Hand-over after the visit to a specialist signage maker that sells through dealers.

They want a self-driving sign for shopping centres, museums and lobbies: an upright 55-inch transparent touch screen on a mobile base. It drives along aisles, and people standing beside its path should see the picture as it passes and touch it when it stops. Volume is 200 a year.

What it must fit:
- Their OLED panel: 1,221.5 x 699.4 mm, used upright, lower edge at least 600 mm above the floor so that it shows over chairs and prams.
- Doorways 800 mm wide and 2,000 mm high, and a turn on the spot in a 1 m aisle.
- Their existing dock: two contacts 212 mm apart, 128 mm above the floor, giving 43.2 V at 5 A.

What it must do:
- Travel at 1 m/s and climb 1:12 ramps.
- Run 6 hours on a charge at a mean draw of 150 W.
- Stop within 0.5 m from full speed on a dry, level floor when somebody presses an emergency stop on the outside.
- Not fall over when a visitor pushes the screen with 100 N, 1,500 mm up, from either side.
- Take a person sitting on a corner of the base, 700 N, without lasting damage.

It works indoors, on mopped floors, and drinks will be spilled on the base. No cable may show. Ready to run it may weigh 125 kg at most, because dealers load it by ramp. Their technicians must be able to change the battery and reach the drive with hex keys, with the screen left standing.

The build cost should stay under EUR 7,000 with the panel. We would build it in our own sheet-metal and light machining shop. There is no money for moulds or press tools, and final assembly is two fitters without a crane.

## Design

**What the numbers ask for**

The panel is 1,221.5 mm high and the doorway 2,000 mm, so 778 mm is left for everything above and below the picture. The load cases are a 100 N push at 1,500 mm, 700 N on a corner of the base, and the 1:12 ramp. I design for 113.5 kg, which leaves 11.5 kg under the limit.

**Which way the picture faces**

A screen set across the direction of travel shows people beside the path only its edge, and its 699 mm width needs a wider base. I set it along the direction of travel, facing right. The base is 770 x 572 mm and 385 mm high. The panel starts at 696 mm, and the whole robot is 1,935 mm high.

Posts at both ends would hold the glass more stiffly, but the front one would block the view through the sign. One steel post, 72 x 56 mm, stands at the rear and hides boards, camera and cables. A channel 570 mm long grips the lower edge. If the post took the whole push, its foot would see 100 x (1,500 - 268) = 123 N m. Over bolt rows 124 mm apart, that is 330 N on each of three M8 bolts. A push near the free front edge also twists this open section; how post, glass and channel share that, and how far the panel bends, must be worked out before release.

The panel is bonded to 8 mm toughened glass of 23.5 kg. Glass of 12 mm adds 11.8 kg and takes the robot to 125.3 kg, over the limit. Four sleeved M6 bolts pass through the glass and squeeze rubber pads, so the panel carries no clamp load.

**Turning in a metre**

Two driven wheels sit near the middle of the length, with a swivel caster towards each corner. The farthest corner is √(206² + 305²) + 80 = 448 mm from the turning centre, so the robot sweeps 896 mm. With the axle 245 mm further back only two casters are needed, but the circle grows to about 1,335 mm.

Six wheels need springing. At the foot of a 1:12 ramp the drive wheels must drop 255 x 265 / 520 / 12 = 10.8 mm. Each rides on a trailing arm that swings 4.5 degrees each way, or 13.7 mm at the wheel.

**Sharing the weight between drive and casters**

The spring gives 39 N/mm x 12 mm = 468 N at a lever of 68 mm. At the wheel, 175 mm from the pivot, that is 182 N. With the weight of arm and wheel, about 210 N stands on each tyre, or 38% of the robot. More would improve grip, but it would take load off the casters, which resist the push on the screen.

The ramp asks 113.5 x 9.81 / 12 = 93 N, plus about 15 N of rolling drag: 108 x 0.07 / 2 = 3.8 N m at each wheel. A bought 5.5-inch hub motor is rated at 6 N m and reaches 1 m/s at 136 rpm. It brings its own bearings and needs no reducer, which serves the cost aim. Grip at a friction of 0.4 is 420 x 0.4 = 168 N.

Arms and pivot forks are milled from 6061-T6. The pins are hardened C45 in bronze bushes.

**Seeing round the base**

A lidar above the base would look into the post and the glass. It sits at the front instead, behind a slot 42 mm high that gives it 270 degrees. A 16 mm drain on each side lets spills out of the slot. Two kinds of gap would still lead them into the bay below: 2 mm round the lidar's head, and the 1 mm seams between the slot's two floors and its two rear walls. Foam 3 mm thick closes them.

The slot leaves the deck's front corners without support. Two bars of 12 x 50 mm on edge carry them back onto the rails. With 700 N on the corner, 210 mm beyond the bar's middle screw, the section weakened by the tapped hole sees 700 x 210 / 3,180 = 46 MPa.

One depth camera looks straight ahead below the slot. A second one under the hood looks 40 degrees up, to guard the glass.

**Frame and covers without moulds**

Moulded covers of this size are ruled out by the tooling limit. The shells and the hood are 1.52 mm DC01, laser cut, with corners rolled to 80 mm, then welded and powder coated. Six gauges cover all the sheet metal.

The floor plate and rails are welded S235. The deck is 6.35 mm 5052 and weighs about 6.6 kg. Steel of equal stiffness would be 4.4 mm and twice as heavy, and would need a coat. Pads and gaskets are cut by knife plotter, without dies.

**Battery and stop circuit**

Six hours at 150 W is 900 Wh. Lead-acid at about 35 Wh/kg would weigh 26 kg and break the mass limit. A LiFePO4 pack of 960 Wh weighs 9.5 kg, and its twelve cells suit the dock's 43.2 V. Driver, computers, converters, sensors and casters are bought too.

Two stop buttons in series carry the coil current of the drive contactor and of two brake relays. Pressing either cuts the driver's supply and shorts the motor phases, whatever the computer does. Diodes keep the exposed dock contacts dead.

**Cables**

Leads from the post run down inside it to the deck. Two others, which cross above the battery's way out, pass through lined windows in the rails and are clipped under the deck. Leads to shells and rear panel have slack loops, and so do the motor leads under the floor.

**Building and servicing it**

The frame gets casters, arms, springs and motors first. The front bay then slides in from the front and the battery drawer from the rear. Deck, shells, hood and post follow. The laminated screen, about 30 kg with its clamp bars, is made ready on the bench; two fitters stand it against one fixed cheek and then close the other.

For a battery change, three screws free the rear panel. The leads are unplugged, two more screws come out, and the drawer pulls out to its stops. With the two stop screws backed out it comes away, and four M4 cap screws free the battery's straps. Once its top cover is off, each shell comes off sideways after four screws from below and two from above, and bares the suspension. The screen stays up throughout.

**Check against the brief**

- Doorway: met, 574.5 of 800 mm wide over the socket flap and 1,935 of 2,000 mm high.
- 1 m aisle: met, 896 mm.
- Picture's lower edge: met, 696 mm against 600 mm.
- Mass: not shown yet. The design figure is 113.5 kg against 125 kg; it needs a full parts sum, with the pieces still missing, and a weighing.
- Dock: met, contacts 212 mm apart and 128 mm high; 12 cells x 3.6 V = 43.2 V, and 5 A stays under the 7.5 A charging fuse.
- Speed and ramp: met on torque. Grip at the foot of the ramp is to be tested, because the drive wheels carry less there. Sills of 5 mm need a run-up, and are to be tested too. Mopped ramps are open: they ask a friction of 108 / 420 = 0.26, and if the tyres' wet grip proves lower, other tyres are needed.
- Six hours: 960 / 150 = 6.4 h at the stated draw, with a new battery only. Below 900 / 960 = 94% of its capacity it misses, so a larger pack has to be worked out; to be tested with bright pictures.
- Stop: about 0.45 m estimated at a friction of 0.4; to be tested. A slippery floor takes longer. The button on the right side is 185 mm above the floor, and its head lies 4.5 mm inside the cover. That guards it from knocks, but one must stoop and press with the fingers. So a second button stands 23 mm proud on the back of the post, 1,160 mm up, in reach from both sides. It reaches 10 mm further back than the charging contacts; that the dock keeps it off a wall is to be checked.
- 100 N push: to be tested. I estimate tipping at 113 N in the worst caster position, a thin margin. A caster can lift from about 71 N, and the robot would fail a push of 20% of its weight. It takes 0.2 x 1,500 = 300 mm from centre of gravity to tipping line. Casters that far out would fill the doorway: with 18 mm for the off-centre weight, 20 for their trail and 59 for their swing, they need 2 x 397 = 794 mm before covers. Fixed feet just above the floor, at the edges of a wider base, must catch the robot instead. Whether that, with the lean until they touch, passes the doorway, turns in 1 m, clears ramps and sills and stays under 125 kg has to be worked out; until then those verdicts hold for the present width only.
- 700 N on a corner: missed. The deck should stay elastic, but sinks by more than the 3 mm seam below the hood, which then bears on the shells. Stiffer corners must keep it off them; how to carry the deck there, past the lidar slot and the boards, has to be worked out.
- Spills: drains and foam seals are in place, also round the lidar's head and at the slot's seams, where two edges of foam only meet; to be tested.
- Hidden cables: met, all inside post and covers; the lowest, 64 mm above the floor, lie behind a skirt that reaches down to 40 mm.
- Service with hex keys: met in layout for battery and drive, to be tried by a dealer. Nuts on the battery's straps would need a 7 mm socket, so cap screws in threaded posts hold them.
- Tooling and labour: met, with no moulds, no press tools, and no lift beyond two people.
- Cost: not costed, so the EUR 7,000 stays open until parts and shop hours are priced for 200 a year. Laser-cut sheet, shared gauges and bought hub motors serve it.

Two more dangers remain. There is no friction brake, so without power the robot creeps down a ramp and must not be left on one. Hub motors with spring-applied brakes and a hand release must hold it there. The wheel wells leave only 5 mm outboard of the present motors, so room for them has to be found, and the current that keeps the brakes open must fit into the six hours. Nothing watches the flanks behind the lidar slot, and the rear corners swing 162 mm beyond them in a turn, so the driver holds turns on the spot to 0.3 rad/s, which is 0.3 x 448 = 134 mm/s at the corners. Safety edges along flanks and rear corners must stop the drive on touch. They add to width and turning circle, so their profile has to be worked out together with the wider base.

**It can still tip, creep and strike**

The catching feet, the stiffer corners, the motor brakes, the safety edges and the larger battery pack are not in the model that follows. All of them hold up its release.

design.py (build123d, millimetres) builds the pieces and their assembly, and ends with product, the parts list, where each made piece names the folder of its shop programs. Its other words: bodies: what moves as one, the first standing still; joins: how the copies of a body hold; joints: a tree, each at 0 in the pose drawn; stops: copies that meet at the end of a range; rolls: how it runs on the floor; springs: their two ends; cables: drawn only; order: each copy with the way it comes from, and how far; show: about six seconds of the product at work; along: threaded on before the wire is fixed; yearly: how many are made in a year; spec: the ratings, loads, sizes and flows of such a product; drives: what moves each axis. Part 1 of 4:

FILE: design.py
"""Mobile transparent OLED signage robot. +y is forward, +x its right-hand (viewing) side; the origin lies on the floor under the drive axle."""
import math

from build123d import *


# ---------------------------------------------------------------- sheet gauges and holes
T_COVER, T_POST, T_FRAME, T_PLATE, T_DECK, T_FOOT = 1.52, 1.9, 3.04, 4.76, 6.35, 9.53
CLEAR = {3: 3.4, 4: 4.5, 6: 6.6, 8: 9}  # ISO 273, medium
LOOSE = {4: 5.5, 6: 7.5}  # through welded pieces and across bends
CLINCH_HOLE = {3: 4.2, 4: 5.4, 6: 8.7}
STANDOFF_D, STUD_D, INSERT_D, WASHER_T = 4.2, 4, 4, 1.6
TAB_PLAY, LEAD_IN, LENS_PLAY = 0.2, 0.5, 0.5

# ---------------------------------------------------------------- outer shape of the base
BASE_W, BASE_L, CORNER_R = 572, 770, 80
SKIRT_Z, SHELL_TOP, HOOD_Z, TOP_Z = 40, 265, 268, 385
SIDE, END = BASE_W / 2, BASE_L / 2
SIDE_IN, END_IN, CORNER_IN = SIDE - T_COVER, END - T_COVER, CORNER_R - T_COVER
CORNER_X, CORNER_Y = SIDE - CORNER_R, END - CORNER_R
PANEL_W, PANEL_GAP = 404, 1
SPLIT = 0.5  # half of the seam at the nose, where the two shells meet
LID_Z = TOP_Z - T_FRAME
SLOT_Z0, SLOT_Z1, SLOT_Y = 205, 247, 63
LIDAR_Y = 350  # its 270 degree fan just clears the ends of the slot
SLOT_NOSE, SLOT_BACK, SLOT_LAND = 30, 304, 7  # the slot's V-shaped wall
SLOT_SEAL_W, SLOT_SEAL_L, SLOT_SEAL_T, SEAM_SEAL_W = 34, 79, 3, 10  # foam round the lidar's head and along the seams
STOP_Y, STOP_Z, CUP_D, CUP_WALL, CUP_DEPTH = -149, 185, 61, 1.5, 26
STOP_HOLE, KEY_W, KEY_TOP = 22.5, 3.4, 13  # the keyed cut-out of IEC 60947-5-1, with room for the coat
STOP_TRAVEL, STOP_BLOCK, SWITCH_BLOCK = 4, (40, 32, 42), (48, 48, 72)
STOP_HEAD, POST_STOP_X, POST_STOP_Z, POST_STOP_BLOCK = 23, -6, 1160, (28, 28, 28)  # a second stop button stands proud on the back of the post
FLAP_Y, FLAP_Z, FLAP_W, FLAP_H, FLAP_T = -210, 154, 40, 78, 2.5
SOCKET_Z, SOCKET_THREAD, SOCKET_L, NIB_Z, NIB_D = 166, 20, 22, 130, 5  # the charging socket under the flap
LAMP_Z, LAMP_H, LAMP_ARC, LENS_EAR = 167, 8, 75, 6
SPEAKER_Y, SPEAKER_Z, GRILLE_D = -140, 329, 76
VENT_YS, VENT_Z, VENT_D = (125, 200), 321, 57
PERFORATION, GRILLE_RINGS, GRILLE_PITCH, VENT_RINGS, VENT_PITCH = 3, 6, 5.4, 4, 6.7
FASCIA_W, FASCIA_H, FASCIA_Z, EYE_W, EYE_H, WINDOW_T, WINDOW_LAP = 180, 84, 323, 104, 32, 2, 9  # openings for the depth cameras
DRAIN_D, DRAIN_X, DRAIN_Y = 16, 230, 329
HOOD_SEAM_X, GUSSET_CUT, HOOD_SCREW_IN = 110, 50, 38
HOOD_SCREWS = [(sx * (CORNER_X + HOOD_SCREW_IN), sy * (CORNER_Y + HOOD_SCREW_IN)) for sy in (1, -1) for sx in (1, -1)]
TAB_W, TAB_UP, TAB_FOOT, TAB_HOLE = 30, 24, 28, 18
SHELL_TAB_YS, NOSE_TAB_X, PANEL_TAB_XS = (-285, -20, 240), 165, (-165, 0, 165)
HOOD_TAB_X, HOOD_TAB_YS, SINK_D = 130, (-240, 280), 6.8  # the top covers' screws, ISO 10642 M3, lie flush
FLOAT_HOLE, U_NUT_W, U_NUT_T, U_NUT_THROAT, U_NUT_NOSE, U_NUT_BARREL = 8, 12, 0.5, 12.5, 6, 3  # their nuts slide 2.5 each way on the hood's tabs
PEG_GAP = 5  # a shell stands on the floor alone: its upper tabs stay this far under the deck, and two screws steady them as pegs in grommets
TONGUE_W, TONGUE_H, TONGUE_LAP, HOOK_DROP, PANEL_SWING = 340, 28, 7, 2.5, 8  # unscrewed, the panel sinks onto its hooks

# ---------------------------------------------------------------- charging plate
CARRIER_W, CARRIER_H, CARRIER_Z, CARRIER_CUT, CARRIER_T = 286, 108, 145, 23, 3.7
SPIGOT_W, SPIGOT_H, SPIGOT_T, SPIGOT_R, BACKING_T = 256, 56, 1.3, 8, 5
CONTACT_X, CONTACT_Z, CONTACT_D, CONTACT_T, CONTACT_STUD = 106, 128, 46, 3, 32
CONTACT_SLOT_L, CONTACT_SLOT_W, CONTACT_SLOT_DEPTH = 17, 6, 1.5
SENSE_ZS, SENSE_L, SENSE_W, SENSE_SCREWS = (142, 108), 84, 8, 104
SPIGOT_Z, SENSOR_H, LUG_L, LUG_T = 127, 14, 26, 1

# ---------------------------------------------------------------- frame
FLOOR_Z, FLOOR_IN, DECK_IN = 90, 8, 4.5
FLOOR_TOP, DECK_Z = FLOOR_Z + T_PLATE, HOOD_Z - T_DECK
RAIL_X, RAIL_FLANGE, RAIL_REAR, RAIL_STEP, RAIL_FRONT, RAIL_LOW = 130, 35, -370, 166, 360, 55
RAIL_H = DECK_Z - FLOOR_TOP
RAIL_TABS, FRAME_TAB_L, FRAME_TAB_H = (-300, 40, 310), 40, 4
LEAD_WINDOW, RAIL_WINDOW_R = ((-280, 98), (140, 106)), 15  # (y, z), size; leads pass here, and its edge is lined
RAIL_WINDOWS = [LEAD_WINDOW, ((-75, 90), (150, 100)), ((85, 90), (110, 100))]
INTAKE = ((0, -262), (170, 150))  # air comes in here, and through the wheel wells
FLOOR_WINDOWS = [INTAKE, ((0, 0), (160, 260)), ((205, -135), (100, 70)), ((-205, -135), (100, 70))]
BULKHEAD_Y, BULKHEAD_H, BULKHEAD_TABS = 150.5, 150, (-50, 50)
BAY_W, BAY_REAR, BAY_LAP, BAY_SCREW_X, BAY_SCREW_YS = 180, 190, 32, 108, (215, 355)  # driver, lidar and lower camera slide out at the front, on one plate
BAY_Z = FLOOR_TOP + T_DECK
WING_Y, WING_W, WING_LOW, WING_TOP, WING_TAB = -188, 132, 30, 47, 100
DECK_SCREW_X, DECK_SCREW_YS = 151, (-335, -175, -15, 145)
DECK_SCREWS = [(s * DECK_SCREW_X, y) for s in (1, -1) for y in DECK_SCREW_YS]
RIB_W, RIB_H, RIB_L, RIB_AT, RIB_ANGLE = 12, 50, 350, (112, -9), 20  # two ribs carry the deck's front corners over the lidar slot, back onto the rails
RIB_HOLES, RIB_TAP = (10, 190, 340), 13
WELL_X0, WELL_X1, WELL_L = 154, 250, 166
GROMMET_X, GROMMET_Y, GROMMET_HOLE = 108, 176, 20
CABLE_WAY, CABLE_WAYS = (38, 70), [(236, -245), (104, 185)]  # through the deck
SADDLE_W, SADDLE_H, SADDLE_Y, SADDLE_X, SADDLE_ZS = 22, 34, 130, -16, (590, 970, 1390)  # under the floor, and in the post
LOOM_X, LOOM_YS, LOOM_Z, RELEASE_YS, RELEASE_Z = 185, (-247, -220), 234, (153, 15), 185  # saddles under the deck beside the lined windows, and on the left rail
CLIP_W, CLIP_H, CLIP_L, CLIP_BASE, CLIP_HOLE = 22, 7, 10, 2, 23  # flat cable clips
DECK_CLIP_XS, PANEL_CLIP_XS, PANEL_CLIP_Z = (-78, 0, 78), (-40, 85, 155), 195  # they keep all leads out of the battery's way

# ---------------------------------------------------------------- wheels and suspension
WHEEL_D, WHEEL_W, TRACK = 140, 45, 440
AXLE_Z = WHEEL_D / 2
CASTER_X, CASTER_YS, CASTER_TRAIL, CASTER_D, CASTER_W, CASTER_GAP = 190, (275, -245), 20, 63, 20, 22
CASTER_PLATE, CASTER_HOLES = (95, 65, 3), (75, 45)
CASTERS = [(s * CASTER_X, y) for y in CASTER_YS for s in (1, -1)]
# The arms trail from low pivots: braking takes load off the drive wheels and can't jack the chassis, and driving forward adds grip.
ARM_X, ARM_W, ARM_L, ARM_RISE, ARM_HUB, ARM_LEVER, ARM_TOP = 175, 30, 175, 20, 13, 68, 86
PIVOT_Y, PIVOT_Z, SWING = ARM_L, AXLE_Z - ARM_RISE, 4.5  # 13.7 each way at the wheel; the foot of a 1:12 ramp asks 10.8
ARM_SLOT = (36, 42)  # the upright passes through the floor
SHAFT_D, SHAFT_FLAT, SHAFT_PLAY, CLAMP_GAP = 16, 7, 0.1, 0.3
CAP_L, CAP_T, CAP_HOLES, ARM_PAD, ARM_PAD_H, ARM_TAP, FORK_TAP = 52, 12, (16, 34), 28, 20, 17, 15
PIN_D, PIN_PLAY, PIN_HEAD, PIN_HEAD_T, PIN_TAIL, CLIP_D, CLIP_GROOVE = 12, 0.04, 18, 3, 4.5, 9, 1.3  # groove for DIN 6799 9
BUSH_D, BUSH_L, BUSH_FLANGE, BUSH_FLANGE_T = 18, 12, 24, 3  # ISO 2795
FORK_W, FORK_LIP, FORK_GAP, FORK_THROAT, FORK_BACK, FORK_HOLES = 72, 14, 36.4, 20, 35, (54, 30)
FORK_RISE, FORK_MIDDLE = FLOOR_Z - PIVOT_Z, (FORK_BACK - FORK_LIP) / 2
SPRING_OD, SPRING_WIRE, SPRING_COILS, SPRING_FREE, SPRING_FITTED = 36, 5, 5.5, 82, 70
SEAT_T, SEAT_PILOT_D, SEAT_PILOT_L, SEAT_SPIGOT_D, SEAT_SPIGOT_L, SEAT_BORE = 3, 18, 5, 25, 8, 14
BUFFER_D, BUFFER_T, BUFFER_GAP, ROD_D, ROD_L, ROD_BORE, NUT_T = 24, 8, 6.3, 8, 160, 8.5, 6.8
DROOP_WASHER_T = 2  # ISO 7093, as wide as the buffer
BUFFER_BORE = ROD_D - 0.4  # it grips the rod
GUIDE_T = 8  # only a nut stands behind the guide's flange, where the seat's has the arm
GUIDE_L = SPRING_FITTED - SEAT_SPIGOT_L - BUFFER_GAP - BUFFER_T
SPRING_Z, SEAT_Y = PIVOT_Z + ARM_LEVER, PIVOT_Y + ARM_HUB
GUIDE_Y = SEAT_Y + SEAT_T + SPRING_FITTED
ANCHOR_Y, ANCHOR_W, ANCHOR_H, ANCHOR_TAB = GUIDE_Y + GUIDE_T + NUT_T, 90, 45, 55
DROOP_Y = PIVOT_Y - ARM_HUB - BUFFER_GAP

# ---------------------------------------------------------------- post and screen
HEIGHT, POST_W, POST_D, POST_REAR = 1935, 72, 56, -379
POST_FRONT, POST_Z, POST_TOP = POST_REAR + POST_D, HOOD_Z + T_FOOT, HEIGHT - T_COVER
POST_RETURN, TOP_PLAY, SEAL_W, SEAL_BITE = 22, 2.5, 20, 1  # under the top covers a foam seal closes on post and glass
POST_COVER_Z = LID_Z - 10
FOOT_W, FOOT_L, FOOT_REAR, FOOT_HOLES = 160, 120, -380, (124, 42)
FOOT_Y = FOOT_REAR + FOOT_L / 2
GLASS_T, GLASS_REAR, GLASS_FRONT, GLASS_Z, GLASS_TOP = 8, -360, 365, 305, 1929  # 4.5 under the cap, 5 from the spines
GLASS_CLIP = 40  # its lower front corner gives way to the upper depth camera
FOAM_T, FOAM_SQUEEZED, PAD_T, PAD_SQUEEZED, PAD_R = 5, 3.5, 3, 2.9, 1  # foam in the post and on the battery, solid rubber in the channel
JAW, CHANNEL_JAW = GLASS_T + 2 * FOAM_SQUEEZED, GLASS_T + 2 * PAD_SQUEEZED
JAW_X1 = POST_W / 2 - T_POST
JAW_X0, GLASS_X = JAW_X1 - JAW, JAW_X1 - JAW / 2
FILM_T, OLED_T, SHEET_T = 0.3, 1.4, 1.1
OLED_W, OLED_H, OLED_FRONT, OLED_Z = 699.4, 1221.5, 357, 1307
SHEET_REAR, SHEET_FRONT, SHEET_H = -336, 359, 1244
FILM_X = GLASS_X - GLASS_T / 2 - FILM_T
OLED_X = FILM_X - OLED_T
SHEET_X = OLED_X - SHEET_T
CAMERA_Y, CAMERA_Z, CAMERA_D = POST_REAR + POST_D / 2, 1538, 26
BAR_L, BAR_PITCH, BAR_W, BAR_T, BAR_REAR, BAR_SCREWS = 354, 410, 30, 6, -375, (-150, 0, 150)
BAR_ZS = [CAMERA_Z + BAR_PITCH / 2 - k * BAR_PITCH for k in range(4)]
SPINE_W, POST_PAD_W, KEY_HOLE, CLAMP_WASHER_T = 10, 15, 10, 0.8
BAR_SLOT_L, BAR_SLOT_W = 13, LOOSE[4]  # the sill sets the screen's height, and the bars float 4.5 up and down on the post's screws
BAR_X, SPINE_Y = JAW_X0 - BAR_T, BAR_REAR + SPINE_W / 2
STRAP_SPAN, MODULE_SCREWS, MODULE_T, MODULE_STRAP_W = BAR_PITCH - 2 * BAR_SCREWS[-1], 28, 6, 36
MIC_Y, MIC_Z, MIC_SIZE, MIC_GASKET_T, MIC_PORT, MIC_PITCH = -369, CAMERA_Z - BAR_PITCH, (11, 44, 4), 1.5, 2, 10  # behind the glass's edge
MIC_PORTS = [(k - 1.5) * MIC_PITCH for k in range(4)]
SOURCE_Y, SOURCE_L, SOURCE_W, SOURCE_SCREWS, SPACER_L, PCB_T = -352, 260, 32, 200, 7, 1.6
COVER_SCREW_Y, COVER_SCREW_ZS = -366, [440 + 285 * k for k in range(6)]
CHANNEL_L, CHANNEL_Y, CHEEK_H, CHEEK_FOOT, CHEEK_LIP, CHEEK_HOLE = 570, 35, LID_Z - FOAM_SQUEEZED - HOOD_Z, 45, 20, 30
CHEEK_SCREWS, CROSS_BOLTS, CROSS_Z = (-255, -85, 85, 255), (-225, -75, 75, 225), 74
GLASS_HOLE, SLEEVE_D, SLEEVE_L, PAD_HOLE = 14, 10, 12, 11  # the bolts pass through the glass in sleeves
BLOCK_L, BLOCK_W, BLOCK_T, BLOCK_YS, CHANNEL_PAD_H = 80, 12, 5, (-180, 185), 60
SILL_X, SILL_SCREWS, SILL_SCREW_Z = GLASS_X + (CHANNEL_JAW - BLOCK_W) / 2, (-150, 150), 20
SILL_H = GLASS_Z - BLOCK_T - HOOD_Z

# ---------------------------------------------------------------- what the covers hide
BATTERY_W, BATTERY_L, BATTERY_H, BATTERY_PLUG_Z, BATTERY_PLAY = 200, 300, 135, 120, 0.5
DRAWER_W, DRAWER_LIP, DRAWER_REAR, DRAWER_SCREWS = 256, 15, -365, [(100, -358), (-100, -358)]  # once unplugged, the battery slides out at the rear
EAR_L, EAR_H, CATCH_Y, CATCH_Z = 20, 26, -320, DRAWER_LIP + 2.5  # a screw in each rail holds the lip down, and stops the ear at the end of the pull
HOOK_X, HOOK_W, HOOK_L = 105, 30, 10  # two hooks at its front lie under the bulkhead
STUD_X, HAT_W, STRAP_W, STRAP_YS = 113, 244, 30, (-85, 85)
CUSHION_X, CUSHION_L = 76, 40
BATTERY_Z = FLOOR_TOP + T_COVER
STRAP_POST_D, STRAP_POST_L = 7.2, 6  # threaded posts, so that a hex key frees the battery
STRAP_Z = FLOOR_TOP + STRAP_POST_L
HANDLE_W, HANDLE_H, HANDLE_YS = 204, 45, (-320, -BATTERY_L / 2 - BATTERY_PLAY - STRAP_W / 2)  # the inner handle also stops the battery
BOARD_W, BOARD_L, BOARD_AT, BOARD_HOLES, BOARD_STANDOFF = 130, 160, (150, -262), (118, 148), 20  # on the deck, under the right top cover
BOARD_PROPS = [(27, 15), (27, -20), (-59, 42), (-59, -4), (-36, -49), (20, -49)]  # further posts, where fuses and plugs are pushed in
BOARD_Z = DECK_Z + BOARD_STANDOFF
BOARD_PLUGS = {"battery": (44, -56), "drives": (44, 56), "converter 24": (8, 42), "converter 12": (6, 26), "socket": (-20, -33), "charge": (-18, -49), "dock": (-20, -65),
               "stop": (-42, 68), "driver stop": (-42, 58), "contactor": (-42, 47), "brakes": (-42, 35), "computer": (-42, 22), "fan 1": (-42, 6), "fan 2": (-42, -3),
               "lamp 1": (-42, -13), "lamp 2": (-42, -21), "post stop": (-42, -30)}  # on the power board
XT60_PITCH, XT30_PITCH, VH_PITCH, XH_PITCH = 7.2, 5, 3.96, 2.5
RELAY_X, RELAY_Y, UNIT_HOLES = 99, 270, 62  # the brake relays stand beside the driver
FUSE_AT, FUSE_Z = (0, HANDLE_YS[1]), BATTERY_Z + HANDLE_H  # the fuse rides on the inner handle, right under the battery's plugs
DRIVER_Y, DRIVER_SIZE, DRIVER_HOLES = 242, (150, 97, 31), (140, 60)
LIDAR_BODY, LIDAR_BODY_H, LIDAR_HEAD, LIDAR_HEAD_H, LIDAR_HOLES, LIDAR_SOCKET, LIDAR_Z = 60, 44, 52, 41, 42, 1, 158
BRIDGE_W, BRIDGE_SPAN, BRIDGE_L, BRIDGE_HOLES = 176, 116, 54, (154, 32)
DEPTH_SIZE, DEPTH_BACK, DEPTH_UP, DEPTH_HOLES, DEPTH_PLUG_X = (90, 25, 25), 352, 19, 45, 38
MOUNT_W, MOUNT_FOOT, MOUNT_H, MOUNT_HOLES, MOUNT_HOLE_Y = 60, 27, 30, 24, 18
TILT, TILT_Y, TILT_UP, TILT_H, TILT_FOOT, TILT_HOLE_Y = 40, 372, 34, 45, 47, 38  # the upper camera looks up, and guards the glass to its top from 0.55 m on
WALL_X, WALL_FOOT, WALL_HOLE_X = 279, 34, 23  # brackets behind the hood's grilles
SPEAKER_FRAME, SPEAKER_HOLES, SPEAKER_CUT, SPEAKER_MOUNT_HOLES = 82, 66, 72, 100
FAN, FAN_T, FAN_HOLES, FAN_MOUNT_HOLES = 60, 15, 50, 160
FAN_Y = sum(VENT_YS) / 2
GASKET_T, GASKET_R, SPEAKER_GASKET, FAN_GASKET = 8, 3, 90, (147, 72)  # foam, squeezed to 5.5 between bracket and hood
GASKET_X = (WALL_X + SIDE_IN - GASKET_T) / 2
ANTENNA_XS, ANTENNA_Z = (78, -78), 325
DECK_STANDOFF = 14
CARD_Z = DECK_Z + DECK_STANDOFF
CARDS = {  # bare bought boards on the deck: centre, size; holes 4 in from each corner
    "Media board": ((-88, -90), (102, 146)),
    "Timing board": ((-200, -250), (100, 70)),
    "Touch controller": ((-113, -315), (40, 70)),
    "Amplifier": ((-88, 70), (60, 70))}
CASES = {  # cased bought units on the deck: centre, size with the flanges; a screw in each flange
    "Navigation computer": ((200, -10), (84, 150, 42)),
    "Gyroscope": ((102, 100), (32, 60, 16)),
    "Converter 12 V": ((112, -110), (54, 100, 32)),
    "Contactor": ((190, -134), (42, 76, 48)),
    "Converter 24 V": ((-210, 10), (76, 130, 38))}
CASE_FLANGE, CASE_FLANGE_T, PLUG_H = 14, 3, 8
FUSE_SIZE, RELAY_SIZE = (UNIT_HOLES + CASE_FLANGE, 26, 22), (36, UNIT_HOLES + CASE_FLANGE, 40)
DECK_WINDOWS = [((-78, 175), (70, 110)), ((-95, -200), (70, 50)), *[((s * 218, 130), (46, 90)) for s in (1, -1)], *[((s * 125, 300), (90, 70)) for s in (1, -1)]]  # air ways


# ================================================================ helpers
def grid(w, l, at=(0, 0)):
    return [(at[0] + sx * w / 2, at[1] + sy * l / 2) for sx in (1, -1) for sy in (1, -1)]


def pair(pitch, at=(0, 0), along="y"):
    return [(at[0] + s * pitch / 2 * (along == "x"), at[1] + s * pitch / 2 * (along == "y")) for s in (1, -1)]


def rosette(rings, pitch):
    """Perforations in rings about a centre hole."""
    return [(0, 0)] + [(k * pitch * math.cos(i * math.pi / 3 / k), k * pitch * math.sin(i * math.pi / 3 / k)) for k in range(1, rings + 1) for i in range(6 * k)]


def outline(corners, plane=Plane.XY):
    """A face through corners (u, v) or (u, v, radius)."""
    points, ends, edges = [Vector(c[0], c[1]) for c in corners], [], []
    for k, corner in enumerate(corners):
        p = points[k]
        a, b = (points[k - 1] - p).normalized(), (points[(k + 1) % len(points)] - p).normalized()
        half, r = math.radians(a.get_angle(b)) / 2, corner[2] if len(corner) > 2 else 0
        ends.append((p + a * (r / math.tan(half)), p + (a + b).normalized() * (r / math.sin(half) - r), p + b * (r / math.tan(half))) if r else (p, p, p))
    for k, (start, middle, end) in enumerate(ends):
        if (start - ends[k - 1][2]).length > 1e-6:
            edges.append(Edge.make_line(ends[k - 1][2], start))
        if (end - start).length > 1e-6:
            edges.append(Edge.make_three_point_arc(start, middle, end))
    return plane * Face(Wire(edges))


def folded(path, t, plane=Plane.XY, r=None):
    """The section of a bent sheet: one face follows the path, the metal lies to its left, and the inside radius is r (one thickness if left out)."""
    r, points = r or t, [Vector(*p) for p in path]
    ways = [(b - a).normalized() for a, b in zip(points, points[1:])]
    near, far = [], []
    for p, a, b in zip(points, [ways[0], *ways], [*ways, ways[-1]]):
        turn, q = a.cross(b).Z, p + Vector(-a.Y - b.Y, a.X + b.X) * (t / (1 + a.dot(b)))
        radii = (0, 0) if abs(turn) < 1e-9 else (r + t, r) if turn > 0 else (r, r + t)
        near.append((p.X, p.Y, radii[0]))
        far.append((q.X, q.Y, radii[1]))
    return outline(near + far[::-1], plane)


def hat(width, top, height, t):
    """A top-hat section across x that stands on z = 0; top and height are outside sizes."""
    half = [(width / 2, 0), (top / 2 - t, 0), (top / 2 - t, height - t)]
    return folded([(-x, z) for x, z in half] + half[::-1], t, Plane.XZ)


def turned(profile):
    """Half a section (radius, z), to revolve about z."""
    return outline(profile, Plane.XZ)


def slot_plan():
    """The right half of the lidar slot seen from above, inside the shell."""
    return outline([(SPLIT, SLOT_BACK - SLOT_LAND), (SLOT_NOSE, SLOT_BACK - SLOT_LAND, 10), (SIDE_IN, SLOT_Y - SLOT_LAND), (SIDE_IN, END_IN, CORNER_IN), (SPLIT, END_IN)])


def sector(r, angle):
    """A wedge about +x that reaches past radius r."""
    h = math.tan(math.radians(angle / 2)) * r
    return outline([(0, 0), (r, -h), (r, h)])


UP = (0, 0, 1)
ON = (Align.CENTER, Align.CENTER, Align.MIN)
UNDER = (Align.CENTER, Align.CENTER, Align.MAX)
LAMP_PLACES = [Location((s * CORNER_X, -CORNER_Y, LAMP_Z), (0, 0, -90 + s * 45)) for s in (1, -1)]
LENS_BACK = CORNER_IN * math.cos(math.radians(LAMP_ARC / 2 + LENS_EAR)) - 4
EYE_Z = BAY_Z + DEPTH_UP
TILTED = Location((0, TILT_Y, HOOD_Z), (TILT, 0, 0)) * Pos(0, 0, TILT_UP)  # the middle of the upper camera's back

CASTER_SCREWS = [p for at in CASTERS for p in grid(*CASTER_HOLES, at)]
FORK_TAPS = grid(*FORK_HOLES, (0, FORK_MIDDLE))
FORK_SCREWS = [(s * ARM_X + x, PIVOT_Y + y) for s in (1, -1) for x, y in FORK_TAPS]
SHELL_SCREWS = [p for s in (1, -1) for p in [*[(s * (SIDE_IN - TAB_HOLE), y) for y in SHELL_TAB_YS], (s * NOSE_TAB_X, END_IN - TAB_HOLE)]]
SHELL_TOP_SCREWS = [(s * (SIDE_IN - TAB_HOLE), y) for s in (1, -1) for y in SHELL_TAB_YS[:2]]
LID_SCREWS = [*[(SIDE_IN - TAB_HOLE, y) for y in HOOD_TAB_YS], *pair(2 * (END_IN - TAB_HOLE), (HOOD_TAB_X, 0))]  # of the right top cover
PANEL_SCREWS = [(x, TAB_HOLE - END_IN) for x in PANEL_TAB_XS]
STRAP_POSTS = [(s * STUD_X, y) for y in STRAP_YS for s in (1, -1)]
DRAWER_STUDS = [(s * STUD_X, y) for y in HANDLE_YS for s in (1, -1)]
BAY_SCREWS = [(s * BAY_SCREW_X, y) for s in (1, -1) for y in BAY_SCREW_YS]
DRIVER_SCREWS = grid(*DRIVER_HOLES, (0, DRIVER_Y))
RELAY_SCREWS, FUSE_SCREWS = grid(2 * RELAY_X, UNIT_HOLES, (0, RELAY_Y)), pair(UNIT_HOLES, FUSE_AT, "x")
BRIDGE_SCREWS = grid(*BRIDGE_HOLES, (0, LIDAR_Y))
MOUNT_SCREWS, TILT_SCREWS = pair(MOUNT_HOLES, (0, DEPTH_BACK - MOUNT_HOLE_Y), "x"), pair(MOUNT_HOLES, (0, TILT_Y - TILT_HOLE_Y), "x")
FLOOR_TAPS, BAY_TAPS = PANEL_SCREWS + DRAWER_SCREWS, DRIVER_SCREWS + RELAY_SCREWS + BRIDGE_SCREWS + MOUNT_SCREWS

FOOT_BOLTS = [(s * FOOT_HOLES[0] / 2, k * FOOT_HOLES[1]) for s in (1, -1) for k in (-1, 0, 1)]
CHEEK_FEET = [(GLASS_X + s * (CHANNEL_JAW / 2 + CHEEK_HOLE), CHANNEL_Y + y) for s in (1, -1) for y in CHEEK_SCREWS]
WALL_SCREWS = [p for s in (1, -1) for p in pair(SPEAKER_MOUNT_HOLES, (s * (WALL_X - WALL_HOLE_X), SPEAKER_Y))] + pair(FAN_MOUNT_HOLES, (WALL_X - WALL_HOLE_X, FAN_Y))
CASE_SCREWS = [p for at, size in CASES.values() for p in pair(size[1] - CASE_FLANGE, at)]
CARD_SCREWS = [p for at, size in CARDS.values() for p in grid(size[0] - 8, size[1] - 8, at)]
CLIP_SCREWS = [(x, LOOM_YS[0] - CLIP_HOLE) for x in DECK_CLIP_XS]
DECK_TAPS = WALL_SCREWS + CASE_SCREWS + TILT_SCREWS + HOOD_SCREWS + SHELL_TOP_SCREWS + CLIP_SCREWS
RIB_PLACES = [Location((s * RIB_AT[0], RIB_AT[1], HOOD_Z), (0, 0, -s * RIB_ANGLE)) for s in (1, -1)]
RIB_SCREWS = [tuple((place * Pos(0, y)).position)[:2] for place in RIB_PLACES for y in RIB_HOLES]
BOARD_POSTS = grid(*BOARD_HOLES) + BOARD_PROPS
BOARD_SCREWS = [(BOARD_AT[0] + x, BOARD_AT[1] + y) for x, y in BOARD_POSTS]
SPEAKER_NUTS = grid(SPEAKER_HOLES, SPEAKER_HOLES, (0, SPEAKER_Z - HOOD_Z))
FAN_NUTS = [(y - FAN_Y + s * FAN_HOLES / 2, VENT_Z - HOOD_Z + s * FAN_HOLES / 2) for y in VENT_YS for s in (1, -1)]
CLAMP_ZS = [z + k for z in BAR_ZS for k in BAR_SCREWS]
SENSE_HOLES = [p for z in SENSE_ZS for p in pair(SENSE_SCREWS, (0, z - CARRIER_Z), "x")]


# ================================================================ covers of the base
def shell_half():
    """Half of the rolled band round the chassis, from the service panel to the nose. It comes off sideways while the robot stands on its wheels."""
    with BuildPart() as shell:
        extrude(folded([(PANEL_W / 2 + PANEL_GAP, -END), (SIDE, -END), (SIDE, END), (SPLIT, END)], T_COVER, r=CORNER_IN), SHELL_TOP - SKIRT_Z, dir=UP)
        with Locations((0, SLOT_Y, SLOT_Z0 - SKIRT_Z)):
            Box(BASE_W + 2, BASE_L, SHELL_TOP, align=(Align.CENTER, Align.MIN, Align.MIN), mode=Mode.SUBTRACT)
        extrude(Pos(0, 0, -SKIRT_Z) * LAMP_PLACES[0] * sector(CORNER_R + 1, LAMP_ARC), LAMP_H / 2 + LENS_PLAY, both=True, mode=Mode.SUBTRACT)
        with BuildSketch(Plane.YZ):
            with Locations((STOP_Y, STOP_Z - SKIRT_Z)):
                Circle(CUP_D / 2)  # the left one takes the main switch
        extrude(amount=SIDE, mode=Mode.SUBTRACT)
        with BuildSketch(Plane.XZ):
            with Locations((0, EYE_Z - SKIRT_Z)):
                RectangleRounded(EYE_W, EYE_H, 8)
        extrude(amount=-END, mode=Mode.SUBTRACT)
    return shell.part


def make_right_shell():
    with BuildPart() as shell:
        add(shell_half())
        with BuildSketch(Plane.YZ):
            with Locations((FLAP_Y, SOCKET_Z - SKIRT_Z)):
                Circle(SOCKET_THREAD / 2 + 0.2)
            with Locations((FLAP_Y, NIB_Z - SKIRT_Z)):
                Circle(NIB_D / 2)
        extrude(amount=SIDE, mode=Mode.SUBTRACT)
    return shell.part


def make_left_shell():
    return mirror(shell_half(), Plane.YZ)


def make_slot_lintel():
    """Carries a shell on above the lidar slot; its end is butt welded and ground flush. Lintel, floor, roof and wall serve on the left turned over."""
    with BuildPart() as lintel:
        extrude(folded([(SIDE, SLOT_Y), (SIDE, END), (SPLIT, END)], T_COVER, r=CORNER_IN), (SHELL_TOP - SLOT_Z1) / 2, both=True)
    return lintel.part


def make_slot_floor():
    with BuildPart() as floor:
        extrude(slot_plan(), T_COVER / 2, both=True)
        with Locations((0, LIDAR_Y)):
            Hole(LIDAR_HEAD / 2 + 2)
        with Locations((DRAIN_X, DRAIN_Y)):
            Hole(DRAIN_D / 2)  # a spill runs off here, outboard of the rails
    return floor.part


def make_slot_roof():
    with BuildPart() as roof:
        extrude(slot_plan(), T_COVER / 2, both=True)
    return roof.part


def make_slot_wall():
    with BuildPart() as wall:
        extrude(folded([(SIDE_IN, SLOT_Y), (SLOT_NOSE, SLOT_BACK), (SPLIT, SLOT_BACK)], T_COVER), (SLOT_Z1 - SLOT_Z0) / 2, both=True)
    return wall.part


def make_slot_seal():
    """Foam on the slot's floor; it closes on the lidar's head, and meets its twin over the seam. It serves on the left turned over, so its tape goes on after cutting."""
    with BuildPart() as seal:
        with BuildSketch():
            with Locations((0, SLOT_BACK)):
                Rectangle(SLOT_SEAL_W, SLOT_SEAL_L, align=(Align.MIN, Align.MIN))
            with Locations((0, LIDAR_Y)):
                Circle(LIDAR_HEAD / 2 - SEAL_BITE, mode=Mode.SUBTRACT)
        extrude(amount=SLOT_SEAL_T / 2, both=True)
    return seal.part


def make_slot_wall_seal():
    """Stands on the floor's foam, and meets its twin over the seam of the rear walls."""
    with BuildPart() as seal:
        with Locations((0, SLOT_BACK, 0)):
            Box(SEAM_SEAL_W, SLOT_SEAL_T, SLOT_Z1 - SLOT_Z0 - SLOT_SEAL_T, align=(Align.MIN, Align.MIN, Align.CENTER))
    return seal.part


def make_cup_ring():
    with BuildPart() as ring:
        with BuildSketch():
            Circle(CUP_D / 2 + CUP_WALL)
            Circle(CUP_D / 2, mode=Mode.SUBTRACT)
        extrude(amount=CUP_DEPTH)
    return ring.part


def make_cup_floor():
    with BuildPart() as floor:
        with BuildSketch():
            Circle(CUP_D / 2 + CUP_WALL)
            Circle(STOP_HOLE / 2, mode=Mode.SUBTRACT)
            Rectangle(KEY_W, KEY_TOP, align=(Align.CENTER, Align.MIN), mode=Mode.SUBTRACT)
        extrude(amount=T_COVER)
    return floor.part


def wall_tab(hole):
    """Its upright lies on x = 0 and its foot on z = 0."""
    with BuildPart() as tab:
        extrude(folded([(-TAB_FOOT, 0), (0, 0), (0, TAB_UP)], T_COVER, Plane.XZ), TAB_W / 2, both=True)
        with Locations((-TAB_HOLE, 0)):
            Hole(hole / 2)
    return tab.part


def make_cover_tab():
    return wall_tab(CLINCH_HOLE[4])


def make_hood_tab():
    """Takes a floating nut in the hood, or a grommet at the top of a shell."""
    return wall_tab(FLOAT_HOLE)


def make_lamp_lens():
    """A light guide: its rim fills the slit in a rear corner, and its ears are bonded inside the shell."""
    ear = CORNER_IN * math.sin(math.radians(LAMP_ARC / 2 + LENS_EAR))
    with BuildPart() as lens:
        with BuildSketch():
            Circle(CORNER_R)
            Rectangle(2 * CORNER_R, 2 * CORNER_IN * math.sin(math.radians(LAMP_ARC / 2)) - 2 * LENS_PLAY, mode=Mode.INTERSECT)
            Circle(CORNER_IN - 0.2)
            with Locations((LENS_BACK, 0)):
                Rectangle(CORNER_R, 2 * ear, align=(Align.MIN, Align.CENTER), mode=Mode.INTERSECT)
        extrude(amount=LAMP_H / 2, both=True)
    return lens.part


def make_lower_window():
    with BuildPart() as window:
        with BuildSketch():
            RectangleRounded(EYE_W + 2 * WINDOW_LAP, EYE_H + 2 * WINDOW_LAP, 6)
        extrude(amount=WINDOW_T)
    return window.part


def make_upper_window():
    with BuildPart() as window:
        with BuildSketch():
            RectangleRounded(FASCIA_W + 2 * WINDOW_LAP, FASCIA_H + 2 * WINDOW_LAP, 6)
        extrude(amount=WINDOW_T)
    return window.part


def make_service_panel():
    """Drawn lying, its outer face up, about the middle of the contact carrier."""
    with BuildPart() as panel:
        with BuildSketch():
            with Locations((0, (SKIRT_Z + SHELL_TOP) / 2 - CARRIER_Z)):
                Rectangle(PANEL_W, SHELL_TOP - SKIRT_Z)
            with Locations((0, SPIGOT_Z - CARRIER_Z)):
                RectangleRounded(SPIGOT_W + 1, SPIGOT_H + 1, SPIGOT_R, mode=Mode.SUBTRACT)
        extrude(amount=-T_COVER)
    return panel.part


def make_panel_tongue():
    with BuildPart() as tongue:
        with BuildSketch():
            RectangleRounded(TONGUE_W, TONGUE_H, 4)
        extrude(amount=T_COVER)
    return tongue.part


def carrier_openings():
    with BuildSketch() as openings:
        with Locations(*pair(2 * CONTACT_X, (0, CONTACT_Z - CARRIER_Z), "x")):
            Circle(ROD_BORE / 2)
        with Locations(*[(0, z - CARRIER_Z) for z in SENSE_ZS]):
            SlotOverall(SENSE_L, SENSE_W)
    return openings.sketch


def make_contact_carrier():
    w, h = CARRIER_W / 2, CARRIER_H / 2
    half = [(w, -h, 4), (w, h - CARRIER_CUT, 6), (w - CARRIER_CUT, h, 6)]
    with BuildPart() as carrier:
        extrude(outline(half + [(-x, y, r) for x, y, r in half[::-1]]), CARRIER_T, dir=UP)
        with BuildSketch():
            with Locations((0, SPIGOT_Z - CARRIER_Z)):
                RectangleRounded(SPIGOT_W, SPIGOT_H, SPIGOT_R)
        extrude(amount=-SPIGOT_T)
        extrude(carrier_openings(), CARRIER_T, both=True, mode=Mode.SUBTRACT)
    return carrier.part


def make_contact_backing():
    with BuildPart() as backing:
        with BuildSketch():
            with Locations((0, SPIGOT_Z - CARRIER_Z)):
                RectangleRounded(SPIGOT_W + 20, SPIGOT_H + 16, SPIGOT_R)
            with Locations(*SENSE_HOLES):
                Circle(INSERT_D / 2, mode=Mode.SUBTRACT)
        extrude(amount=-BACKING_T)
        extrude(carrier_openings(), BACKING_T, both=True, mode=Mode.SUBTRACT)
    return backing.part


def make_charging_contact():
    """A round head on an M8 stud; a blade in its slot holds it while the nuts are tightened."""
    r = CONTACT_D / 2
    with BuildPart() as contact:
        revolve(turned([(0, CONTACT_T), (r - 1, CONTACT_T), (r, CONTACT_T - 1), (r, 0), (4, 0), (4, 1 - CONTACT_STUD), (3, -CONTACT_STUD), (0, -CONTACT_STUD)]))
        with BuildSketch(Plane.XY.offset(CONTACT_T)):
            SlotOverall(CONTACT_SLOT_L, CONTACT_SLOT_W, rotation=90)
        extrude(amount=-CONTACT_SLOT_DEPTH, mode=Mode.SUBTRACT)
    return contact.part


def make_hood_shell():
    """One rolled band, closed at the front by the fascia. It stays on the deck; behind the post it rises between the two top covers."""
    with BuildPart() as hood:
        extrude(folded([(-HOOD_SEAM_X, END), (-SIDE, END), (-SIDE, -END), (SIDE, -END), (SIDE, END), (HOOD_SEAM_X, END)], T_COVER, r=CORNER_IN),
                LID_Z - HOOD_Z, dir=UP)
        with Locations((0, T_COVER / 2 - END, LID_Z - HOOD_Z)):
            Box(POST_W + 2 * (TOP_PLAY - SPLIT), T_COVER, T_FRAME, align=ON)
        with BuildSketch(Plane.YZ):  # the left side has the same openings
            with Locations((SPEAKER_Y, SPEAKER_Z - HOOD_Z)):
                Circle(GRILLE_D / 2)
            with Locations(*[(y, VENT_Z - HOOD_Z) for y in VENT_YS]):
                with Locations(*rosette(VENT_RINGS, VENT_PITCH)):
                    Circle(PERFORATION / 2)
        extrude(amount=SIDE + 1, both=True, mode=Mode.SUBTRACT)
    return hood.part


def make_hood_fascia():
    """Butt welded between the band's ends and ground flush; it frames the upper camera's window."""
    with BuildPart() as fascia:
        with BuildSketch():
            Rectangle(2 * HOOD_SEAM_X, LID_Z - HOOD_Z, align=(Align.CENTER, Align.MIN))
            with Locations((0, FASCIA_Z - HOOD_Z)):
                RectangleRounded(FASCIA_W, FASCIA_H, 8, mode=Mode.SUBTRACT)
        extrude(amount=T_COVER)
    return fascia.part


def top_cover(s):
    """The right (s = 1) or left half of the top. The two meet in the plane of the glass, and each lifts off by itself."""
    post, face, seam = s * (POST_W / 2 + TOP_PLAY), GLASS_X + s * (GLASS_T / 2 + TOP_PLAY), GLASS_X + s * SPLIT
    step, tip = POST_FRONT + TOP_PLAY, GLASS_FRONT + TOP_PLAY
    with BuildPart() as top:
        extrude(outline([(post, -END), (s * SIDE, -END, CORNER_R), (s * SIDE, END, CORNER_R), (seam, END), (seam, tip, 1), (face, tip, 2), (face, step, 1), (post, step, 2)]),
                T_FRAME, dir=UP)
        with Locations(*[(s * x, y, T_FRAME) for x, y in LID_SCREWS]):
            CounterSinkHole(CLEAR[3] / 2, SINK_D / 2, counter_sink_angle=90)
    return top.part


def make_right_top_cover():
    return top_cover(1)


def make_left_top_cover():
    return top_cover(-1)


def seal_corners(s):
    """Stuck under a top cover, the foam presses edgewise on post and glass, and the cheek's lip squeezes it from below."""
    post, face, end = s * (POST_W / 2 - SEAL_BITE), GLASS_X + s * (GLASS_T / 2 - SEAL_BITE), END_IN - 0.3
    rear, step, tip = POST_REAR + SEAL_BITE, POST_FRONT - SEAL_BITE, GLASS_FRONT - SEAL_BITE
    inner = [(0, -end), (0, rear), (post, rear, 3), (post, step, 1), (face, step, 1), (face, tip, 1), (GLASS_X, tip), (GLASS_X, end)]
    outer = [(face + s * SEAL_W, end, 1), (face + s * SEAL_W, step + SEAL_W, 1), (post + s * SEAL_W, step + SEAL_W, 2), (post + s * SEAL_W, -end, 1)]
    return inner + outer


def top_seal(s):
    with BuildPart() as seal:
        extrude(outline(seal_corners(s)), FOAM_T, dir=UP)
    return seal.part


def make_right_seal():
    return top_seal(1)


def make_left_seal():
    return top_seal(-1)


def make_hood_gusset():
    with BuildPart() as gusset:
        extrude(outline([(GUSSET_CUT, 0), (CORNER_IN, 0), (CORNER_IN, CORNER_IN, CORNER_IN), (0, CORNER_IN), (0, GUSSET_CUT)]), T_FRAME, dir=UP)
        with Locations((HOOD_SCREW_IN, HOOD_SCREW_IN)):
            Hole(LOOSE[4] / 2)
    return gusset.part


def make_speaker_grille():
    with BuildPart() as grille:
        with BuildSketch():
            Circle(GRILLE_D / 2 - 0.15)
            with Locations(*rosette(GRILLE_RINGS, GRILLE_PITCH)):
                Circle(PERFORATION / 2, mode=Mode.SUBTRACT)
        extrude(amount=T_COVER)
    return grille.part


# ================================================================ post and glass channel
def make_post():
    left = T_COVER - POST_W / 2
    with BuildPart() as post:
        extrude(folded([(left, POST_REAR + POST_RETURN), (left, POST_REAR), (POST_W / 2, POST_REAR), (POST_W / 2, POST_FRONT)], T_POST), POST_TOP - POST_Z, dir=UP)
        with BuildSketch(Plane.YZ):
            with Locations((CAMERA_Y, CAMERA_Z - POST_Z)):
                Circle(CAMERA_D / 2)
            with Locations(*[(MIC_Y, MIC_Z + z - POST_Z) for z in MIC_PORTS]):
                Circle(MIC_PORT / 2)  # a port for each microphone, toward the visitor
        extrude(amount=POST_W, mode=Mode.SUBTRACT)
        with BuildSketch(Plane.XZ):
            with Locations((POST_STOP_X, POST_STOP_Z - POST_Z)):
                Circle(STOP_HOLE / 2)  # the second stop button, in the rear wall
                Rectangle(KEY_W, KEY_TOP, align=(Align.CENTER, Align.MIN))
        extrude(amount=END, mode=Mode.SUBTRACT)
        with BuildSketch(Plane.YZ):
            with Locations(*[(SPINE_Y, z - POST_Z) for z in CLAMP_ZS]):
                Circle(KEY_HOLE / 2)  # the clamp screws go in through these
            with Locations(*[(COVER_SCREW_Y, z - POST_Z) for z in COVER_SCREW_ZS]):
                Circle(CLINCH_HOLE[3] / 2)
        extrude(amount=-POST_W, mode=Mode.SUBTRACT)
    return post.part


def make_post_foot():
    with BuildPart() as foot:
        with BuildSketch():
            RectangleRounded(FOOT_W, FOOT_L, 10)
            with Locations(*FOOT_BOLTS):
                Circle(10 / 2, mode=Mode.SUBTRACT)
        extrude(amount=T_FOOT)
    return foot.part


def make_post_spine():
    with BuildPart() as spine:
        Box(JAW, SPINE_W, BAR_L)
        with BuildSketch(Plane.YZ):
            with Locations(*[(0, z) for z in BAR_SCREWS]):
                Circle(4 / 2)
        extrude(amount=JAW, both=True, mode=Mode.SUBTRACT)
    return spine.part


def make_clamp_bar():
    middle = BAR_REAR + BAR_W / 2
    with BuildPart() as bar:
        Box(BAR_T, BAR_W, BAR_L)
        with BuildSketch(Plane.YZ):
            with Locations(*[(SPINE_Y - middle, z) for z in BAR_SCREWS]):
                SlotOverall(BAR_SLOT_L, BAR_SLOT_W, rotation=90)
            with Locations(*pair(SOURCE_SCREWS, (SOURCE_Y - middle, 0))):
                Circle(3 / 2)
        extrude(amount=BAR_T, both=True, mode=Mode.SUBTRACT)
    return bar.part


def make_post_cover():
    left, step = -POST_W / 2, OLED_Z - SHEET_H / 2 - 2 - POST_COVER_Z
    with BuildPart() as cover:
        extrude(folded([(GLASS_X - GLASS_T / 2 - TOP_PLAY, POST_FRONT), (left, POST_FRONT), (left, POST_REAR)], T_COVER), POST_TOP - POST_COVER_Z, dir=UP)
        with Locations((SHEET_X - TOP_PLAY, POST_FRONT, step)):
            Box(10, 10, HEIGHT, align=(Align.MIN, Align.CENTER, Align.MIN), mode=Mode.SUBTRACT)  # room for the panel
        with BuildSketch(Plane.YZ):
            with Locations(*[(COVER_SCREW_Y, z - POST_COVER_Z) for z in COVER_SCREW_ZS]):
                Circle(4 / 2)
        extrude(amount=-POST_W, mode=Mode.SUBTRACT)
    return cover.part


def make_post_cap():
    with BuildPart() as cap:
        with BuildSketch():
            RectangleRounded(POST_W, POST_D, 2 * T_COVER)
        extrude(amount=T_COVER)
    return cap.part


def make_camera_window():
    r = (CAMERA_D - LENS_PLAY) / 2
    with BuildPart() as window:
        revolve(turned([(0, 0), (r - 0.3, 0), (r, -0.3), (r, -T_POST), (r + 2, -T_POST), (r + 2, -T_POST - 1.5), (0, -T_POST - 1.5)]))
    return window.part


def make_module_strap():
    """Bridges two clamp bars, and carries the camera. Its x runs along the robot's y."""
    with BuildPart() as strap:
        with BuildSketch():
            with Locations((BAR_REAR + MODULE_STRAP_W / 2 - CAMERA_Y, 0)):
                RectangleRounded(MODULE_STRAP_W, STRAP_SPAN + 14, 3)
            Circle(12 / 2, mode=Mode.SUBTRACT)
            with Locations(*pair(STRAP_SPAN, (SPINE_Y - CAMERA_Y, 0))):
                Circle(LOOSE[4] / 2, mode=Mode.SUBTRACT)
            with Locations(*pair(MODULE_SCREWS)):
                Circle(CLINCH_HOLE[3] / 2, mode=Mode.SUBTRACT)
        extrude(amount=-T_POST)
    return strap.part


def make_glass_cheek():
    """Its web lies on x = 0, against the pad; foot and lip point away from the glass. The lip props the top cover and its seal."""
    with BuildPart() as cheek:
        extrude(folded([(CHEEK_LIP, CHEEK_H), (0, CHEEK_H), (0, 0), (CHEEK_FOOT, 0)], T_FRAME, Plane.XZ), CHANNEL_L / 2, both=True)
        with BuildSketch():
            with Locations(*[(CHEEK_HOLE, y) for y in CHEEK_SCREWS]):
                SlotOverall(CLEAR[6] + 3, CLEAR[6])
        extrude(amount=T_FRAME, mode=Mode.SUBTRACT)
        with BuildSketch(Plane.YZ):
            with Locations(*[(y, CROSS_Z) for y in CROSS_BOLTS]):
                Circle(LOOSE[6] / 2)
            with Locations(*[(y, SILL_SCREW_Z) for y in SILL_SCREWS]):
                Circle(CLEAR[4] / 2)
        extrude(amount=T_FRAME, mode=Mode.SUBTRACT)
    return cheek.part


def make_glass_sill():
    """Narrower than the jaw, so that the bolts squeeze the pads and nothing else."""
    with BuildPart() as sill:
        Box(BLOCK_W, CHANNEL_L, SILL_H, align=ON)
        with BuildSketch(Plane.YZ):
            with Locations(*[(y, SILL_SCREW_Z) for y in SILL_SCREWS]):
                Circle(4 / 2)
        extrude(amount=BLOCK_W, both=True, mode=Mode.SUBTRACT)
    return sill.part


def soft_strip(w, l, t, holes=(), d=PAD_HOLE):
    with BuildPart() as strip:
        with BuildSketch():
            RectangleRounded(w, l, PAD_R)
            for at in holes:
                with Locations(at):
                    Circle(d / 2, mode=Mode.SUBTRACT)
        extrude(amount=t)
    return strip.part


def make_post_pad():
    return soft_strip(POST_PAD_W, BAR_L, FOAM_T)


def make_channel_pad():
    return soft_strip(CHANNEL_L, CHANNEL_PAD_H, PAD_T, [(y, 0) for y in CROSS_BOLTS])


def make_setting_block():
    return soft_strip(BLOCK_W, BLOCK_L, BLOCK_T)


def make_microphone_gasket():
    """Ducts each microphone to its own port, and shuts out the hollow of the post."""
    return soft_strip(*MIC_SIZE[:2], MIC_GASKET_T, [(0, z) for z in MIC_PORTS], 2 * MIC_PORT)

def wall_gasket(size, window, spots):
    with BuildPart() as gasket:
        with BuildSketch():
            RectangleRounded(*size, GASKET_R)
            with Locations(*spots):
                RectangleRounded(window, window, GASKET_R, mode=Mode.SUBTRACT)
        extrude(amount=GASKET_T)
    return gasket.part


def make_speaker_gasket():
    """Ducts the cone's front to the grille, so that the whole hood is its baffle."""
    return wall_gasket((SPEAKER_GASKET, SPEAKER_GASKET), GRILLE_D, [(0, 0)])


def make_fan_gasket():
    """Ducts each fan to its own vent."""
    return wall_gasket(FAN_GASKET, FAN, [(y - FAN_Y, 0) for y in VENT_YS])


def make_battery_pad():
    return soft_strip(CUSHION_L, STRAP_W, FOAM_T)


# ================================================================ frame
def make_floor_plate():
    with BuildPart() as floor:
        with BuildSketch():
            RectangleRounded(BASE_W - 2 * FLOOR_IN, BASE_L - 2 * FLOOR_IN, CORNER_R - FLOOR_IN)
            with Locations(*pair(WELL_X0 + WELL_X1, along="x")):
                RectangleRounded(WELL_X1 - WELL_X0, WELL_L, 8, mode=Mode.SUBTRACT)
            with Locations(*pair(2 * ARM_X, (0, PIVOT_Y), "x")):
                RectangleRounded(*ARM_SLOT, 3, mode=Mode.SUBTRACT)
            with Locations((0, BAY_REAR)):
                RectangleRounded(BAY_W, BASE_L, 10, align=(Align.CENTER, Align.MIN), mode=Mode.SUBTRACT)
            for at, size in FLOOR_WINDOWS:
                with Locations(at):
                    RectangleRounded(*size, 20, mode=Mode.SUBTRACT)
            with Locations(*[(s * (RAIL_X + T_FRAME / 2), y) for s in (1, -1) for y in RAIL_TABS]):
                Rectangle(T_FRAME + 2 * TAB_PLAY, FRAME_TAB_L + 2 * TAB_PLAY, mode=Mode.SUBTRACT)
            with Locations(*[(x, BULKHEAD_Y + T_FRAME / 2) for x in BULKHEAD_TABS]):
                Rectangle(FRAME_TAB_L + 2 * TAB_PLAY, T_FRAME + 2 * TAB_PLAY, mode=Mode.SUBTRACT)
            for x, y in ((WING_TAB, WING_Y), (ANCHOR_TAB, ANCHOR_Y + T_PLATE / 2)):
                with Locations(*pair(2 * (RAIL_X + T_FRAME + x), (0, y), "x")):
                    Rectangle(FRAME_TAB_L + 2 * TAB_PLAY, T_PLATE + 2 * TAB_PLAY, mode=Mode.SUBTRACT)
            for d, spots in [(CLEAR[6], FORK_SCREWS), (LOOSE[4], SHELL_SCREWS), (DRAIN_D, pair(2 * DRAIN_X, (0, DRAIN_Y), "x")),
                             (GROMMET_HOLE, pair(2 * GROMMET_X, (0, GROMMET_Y), "x")), (CLINCH_HOLE[6], CASTER_SCREWS), (6, BAY_SCREWS), (4, FLOOR_TAPS)]:
                with Locations(*spots):
                    Circle(d / 2, mode=Mode.SUBTRACT)
        extrude(amount=T_PLATE)
    return floor.part


def make_bay_plate():
    """Lies over the notch in the floor."""
    with BuildPart() as plate:
        with BuildSketch():
            with Locations((0, BAY_REAR)):
                RectangleRounded(BAY_W + 2 * BAY_LAP, END - FLOOR_IN - BAY_REAR, 10, align=(Align.CENTER, Align.MIN))
            for d, spots in [(CLEAR[6], BAY_SCREWS), (4, BAY_TAPS)]:
                with Locations(*spots):
                    Circle(d / 2, mode=Mode.SUBTRACT)
        extrude(amount=-T_DECK)
    return plate.part


def make_right_rail():
    """Its inner face lies on x = 0. The front end is low, to pass under the lidar slot."""
    with BuildPart() as rail:
        extrude(folded([(RAIL_FLANGE, RAIL_H), (0, RAIL_H), (0, 0)], T_FRAME, Plane.XZ.offset(-RAIL_REAR)), RAIL_STEP - RAIL_REAR, dir=(0, 1, 0))
        extrude(outline([(RAIL_STEP, 0), (RAIL_FRONT, 0), (RAIL_FRONT, RAIL_LOW / 2, 8), (RAIL_STEP, 1.7 * RAIL_LOW)], Plane.YZ), T_FRAME, dir=(1, 0, 0))
        with BuildSketch(Plane.YZ):
            with Locations(*[(y, -FRAME_TAB_H / 2) for y in RAIL_TABS]):
                Rectangle(FRAME_TAB_L, FRAME_TAB_H)
        extrude(amount=T_FRAME)
        with BuildSketch(Plane.YZ):
            for at, size in RAIL_WINDOWS:
                with Locations(at):
                    RectangleRounded(*size, RAIL_WINDOW_R)
            with Locations((CATCH_Y, CATCH_Z)):
                Circle(4 / 2)
        extrude(amount=T_FRAME, mode=Mode.SUBTRACT)
        with Locations(*[(DECK_SCREW_X - RAIL_X, y) for y in DECK_SCREW_YS]):
            Hole(CLINCH_HOLE[6] / 2)
    return rail.part


def make_left_rail():
    return mirror(make_right_rail(), Plane.YZ)


def make_front_bulkhead():
    with BuildPart() as bulkhead:
        with BuildSketch():
            Rectangle(2 * RAIL_X, BULKHEAD_H, align=(Align.CENTER, Align.MIN))
            with Locations(*[(x, -FRAME_TAB_H / 2) for x in BULKHEAD_TABS]):
                Rectangle(FRAME_TAB_L, FRAME_TAB_H)
            with Locations((0, BULKHEAD_H / 2 + 10)):
                RectangleRounded(160, 76, 15, mode=Mode.SUBTRACT)
            with Locations(*pair(2 * HOOK_X, along="x")):
                Rectangle(HOOK_W + 6, 2 * (T_COVER + 1), mode=Mode.SUBTRACT)
        extrude(amount=T_FRAME)
    return bulkhead.part


def make_side_bulkhead():
    """Braces a rail on the floor. Its origin is the corner between the two."""
    with BuildPart() as wing:
        with BuildSketch():
            add(outline([(0, 0), (WING_W, 0), (WING_W, WING_LOW, 8), (WING_TOP, BULKHEAD_H, 8), (0, BULKHEAD_H)]))
            with Locations((WING_TAB, -FRAME_TAB_H / 2)):
                Rectangle(FRAME_TAB_L, FRAME_TAB_H)
        extrude(amount=T_PLATE / 2, both=True)
    return wing.part


def make_spring_anchor():
    """Takes the thrust of a suspension spring into rail and floor. Its origin is the corner between the two."""
    with BuildPart() as anchor:
        with BuildSketch():
            add(outline([(0, 0), (ANCHOR_W, 0), (ANCHOR_W, ANCHOR_H, 25), (0, ANCHOR_H)]))
            with Locations((ANCHOR_TAB, -FRAME_TAB_H / 2)):
                Rectangle(FRAME_TAB_L, FRAME_TAB_H)
            with Locations((ARM_X - RAIL_X - T_FRAME, SPRING_Z - FLOOR_TOP)):
                Circle(CLEAR[8] / 2, mode=Mode.SUBTRACT)
        extrude(amount=T_PLATE / 2, both=True)
    return anchor.part


def make_deck():
    with BuildPart() as deck:
        with BuildSketch():
            RectangleRounded(BASE_W - 2 * DECK_IN, BASE_L - 2 * DECK_IN, CORNER_R - DECK_IN)
            for at, size in DECK_WINDOWS + [(at, CABLE_WAY) for at in CABLE_WAYS]:
                with Locations(at):
                    RectangleRounded(*size, 10, mode=Mode.SUBTRACT)
            for d, spots in [(LOOSE[6], DECK_SCREWS), (CLEAR[6], RIB_SCREWS), (CLEAR[8], [(x, FOOT_Y + y) for x, y in FOOT_BOLTS]),
                             (STANDOFF_D, CARD_SCREWS + BOARD_SCREWS), (CLINCH_HOLE[6], CHEEK_FEET), (4, DECK_TAPS)]:
                with Locations(*spots):
                    Circle(d / 2, mode=Mode.SUBTRACT)
        extrude(amount=T_DECK)
    return deck.part


def make_deck_rib():
    """A flat bar on edge, screwed to the deck from below; its origin lies under its rear end."""
    with BuildPart() as rib:
        Box(RIB_W, RIB_L, RIB_H, align=(Align.CENTER, Align.MIN, Align.MIN))
        with Locations(*[(0, y) for y in RIB_HOLES]):
            Cylinder(6 / 2, RIB_TAP, align=ON, mode=Mode.SUBTRACT)
            Cylinder(5 / 2, RIB_TAP + 4, align=ON, mode=Mode.SUBTRACT)
    return rib.part


# ================================================================ suspension
ARM_SOLE = ARM_RISE - SHAFT_FLAT + CLAMP_GAP
ARM_TAPS = grid(*CAP_HOLES, (0, -ARM_L))
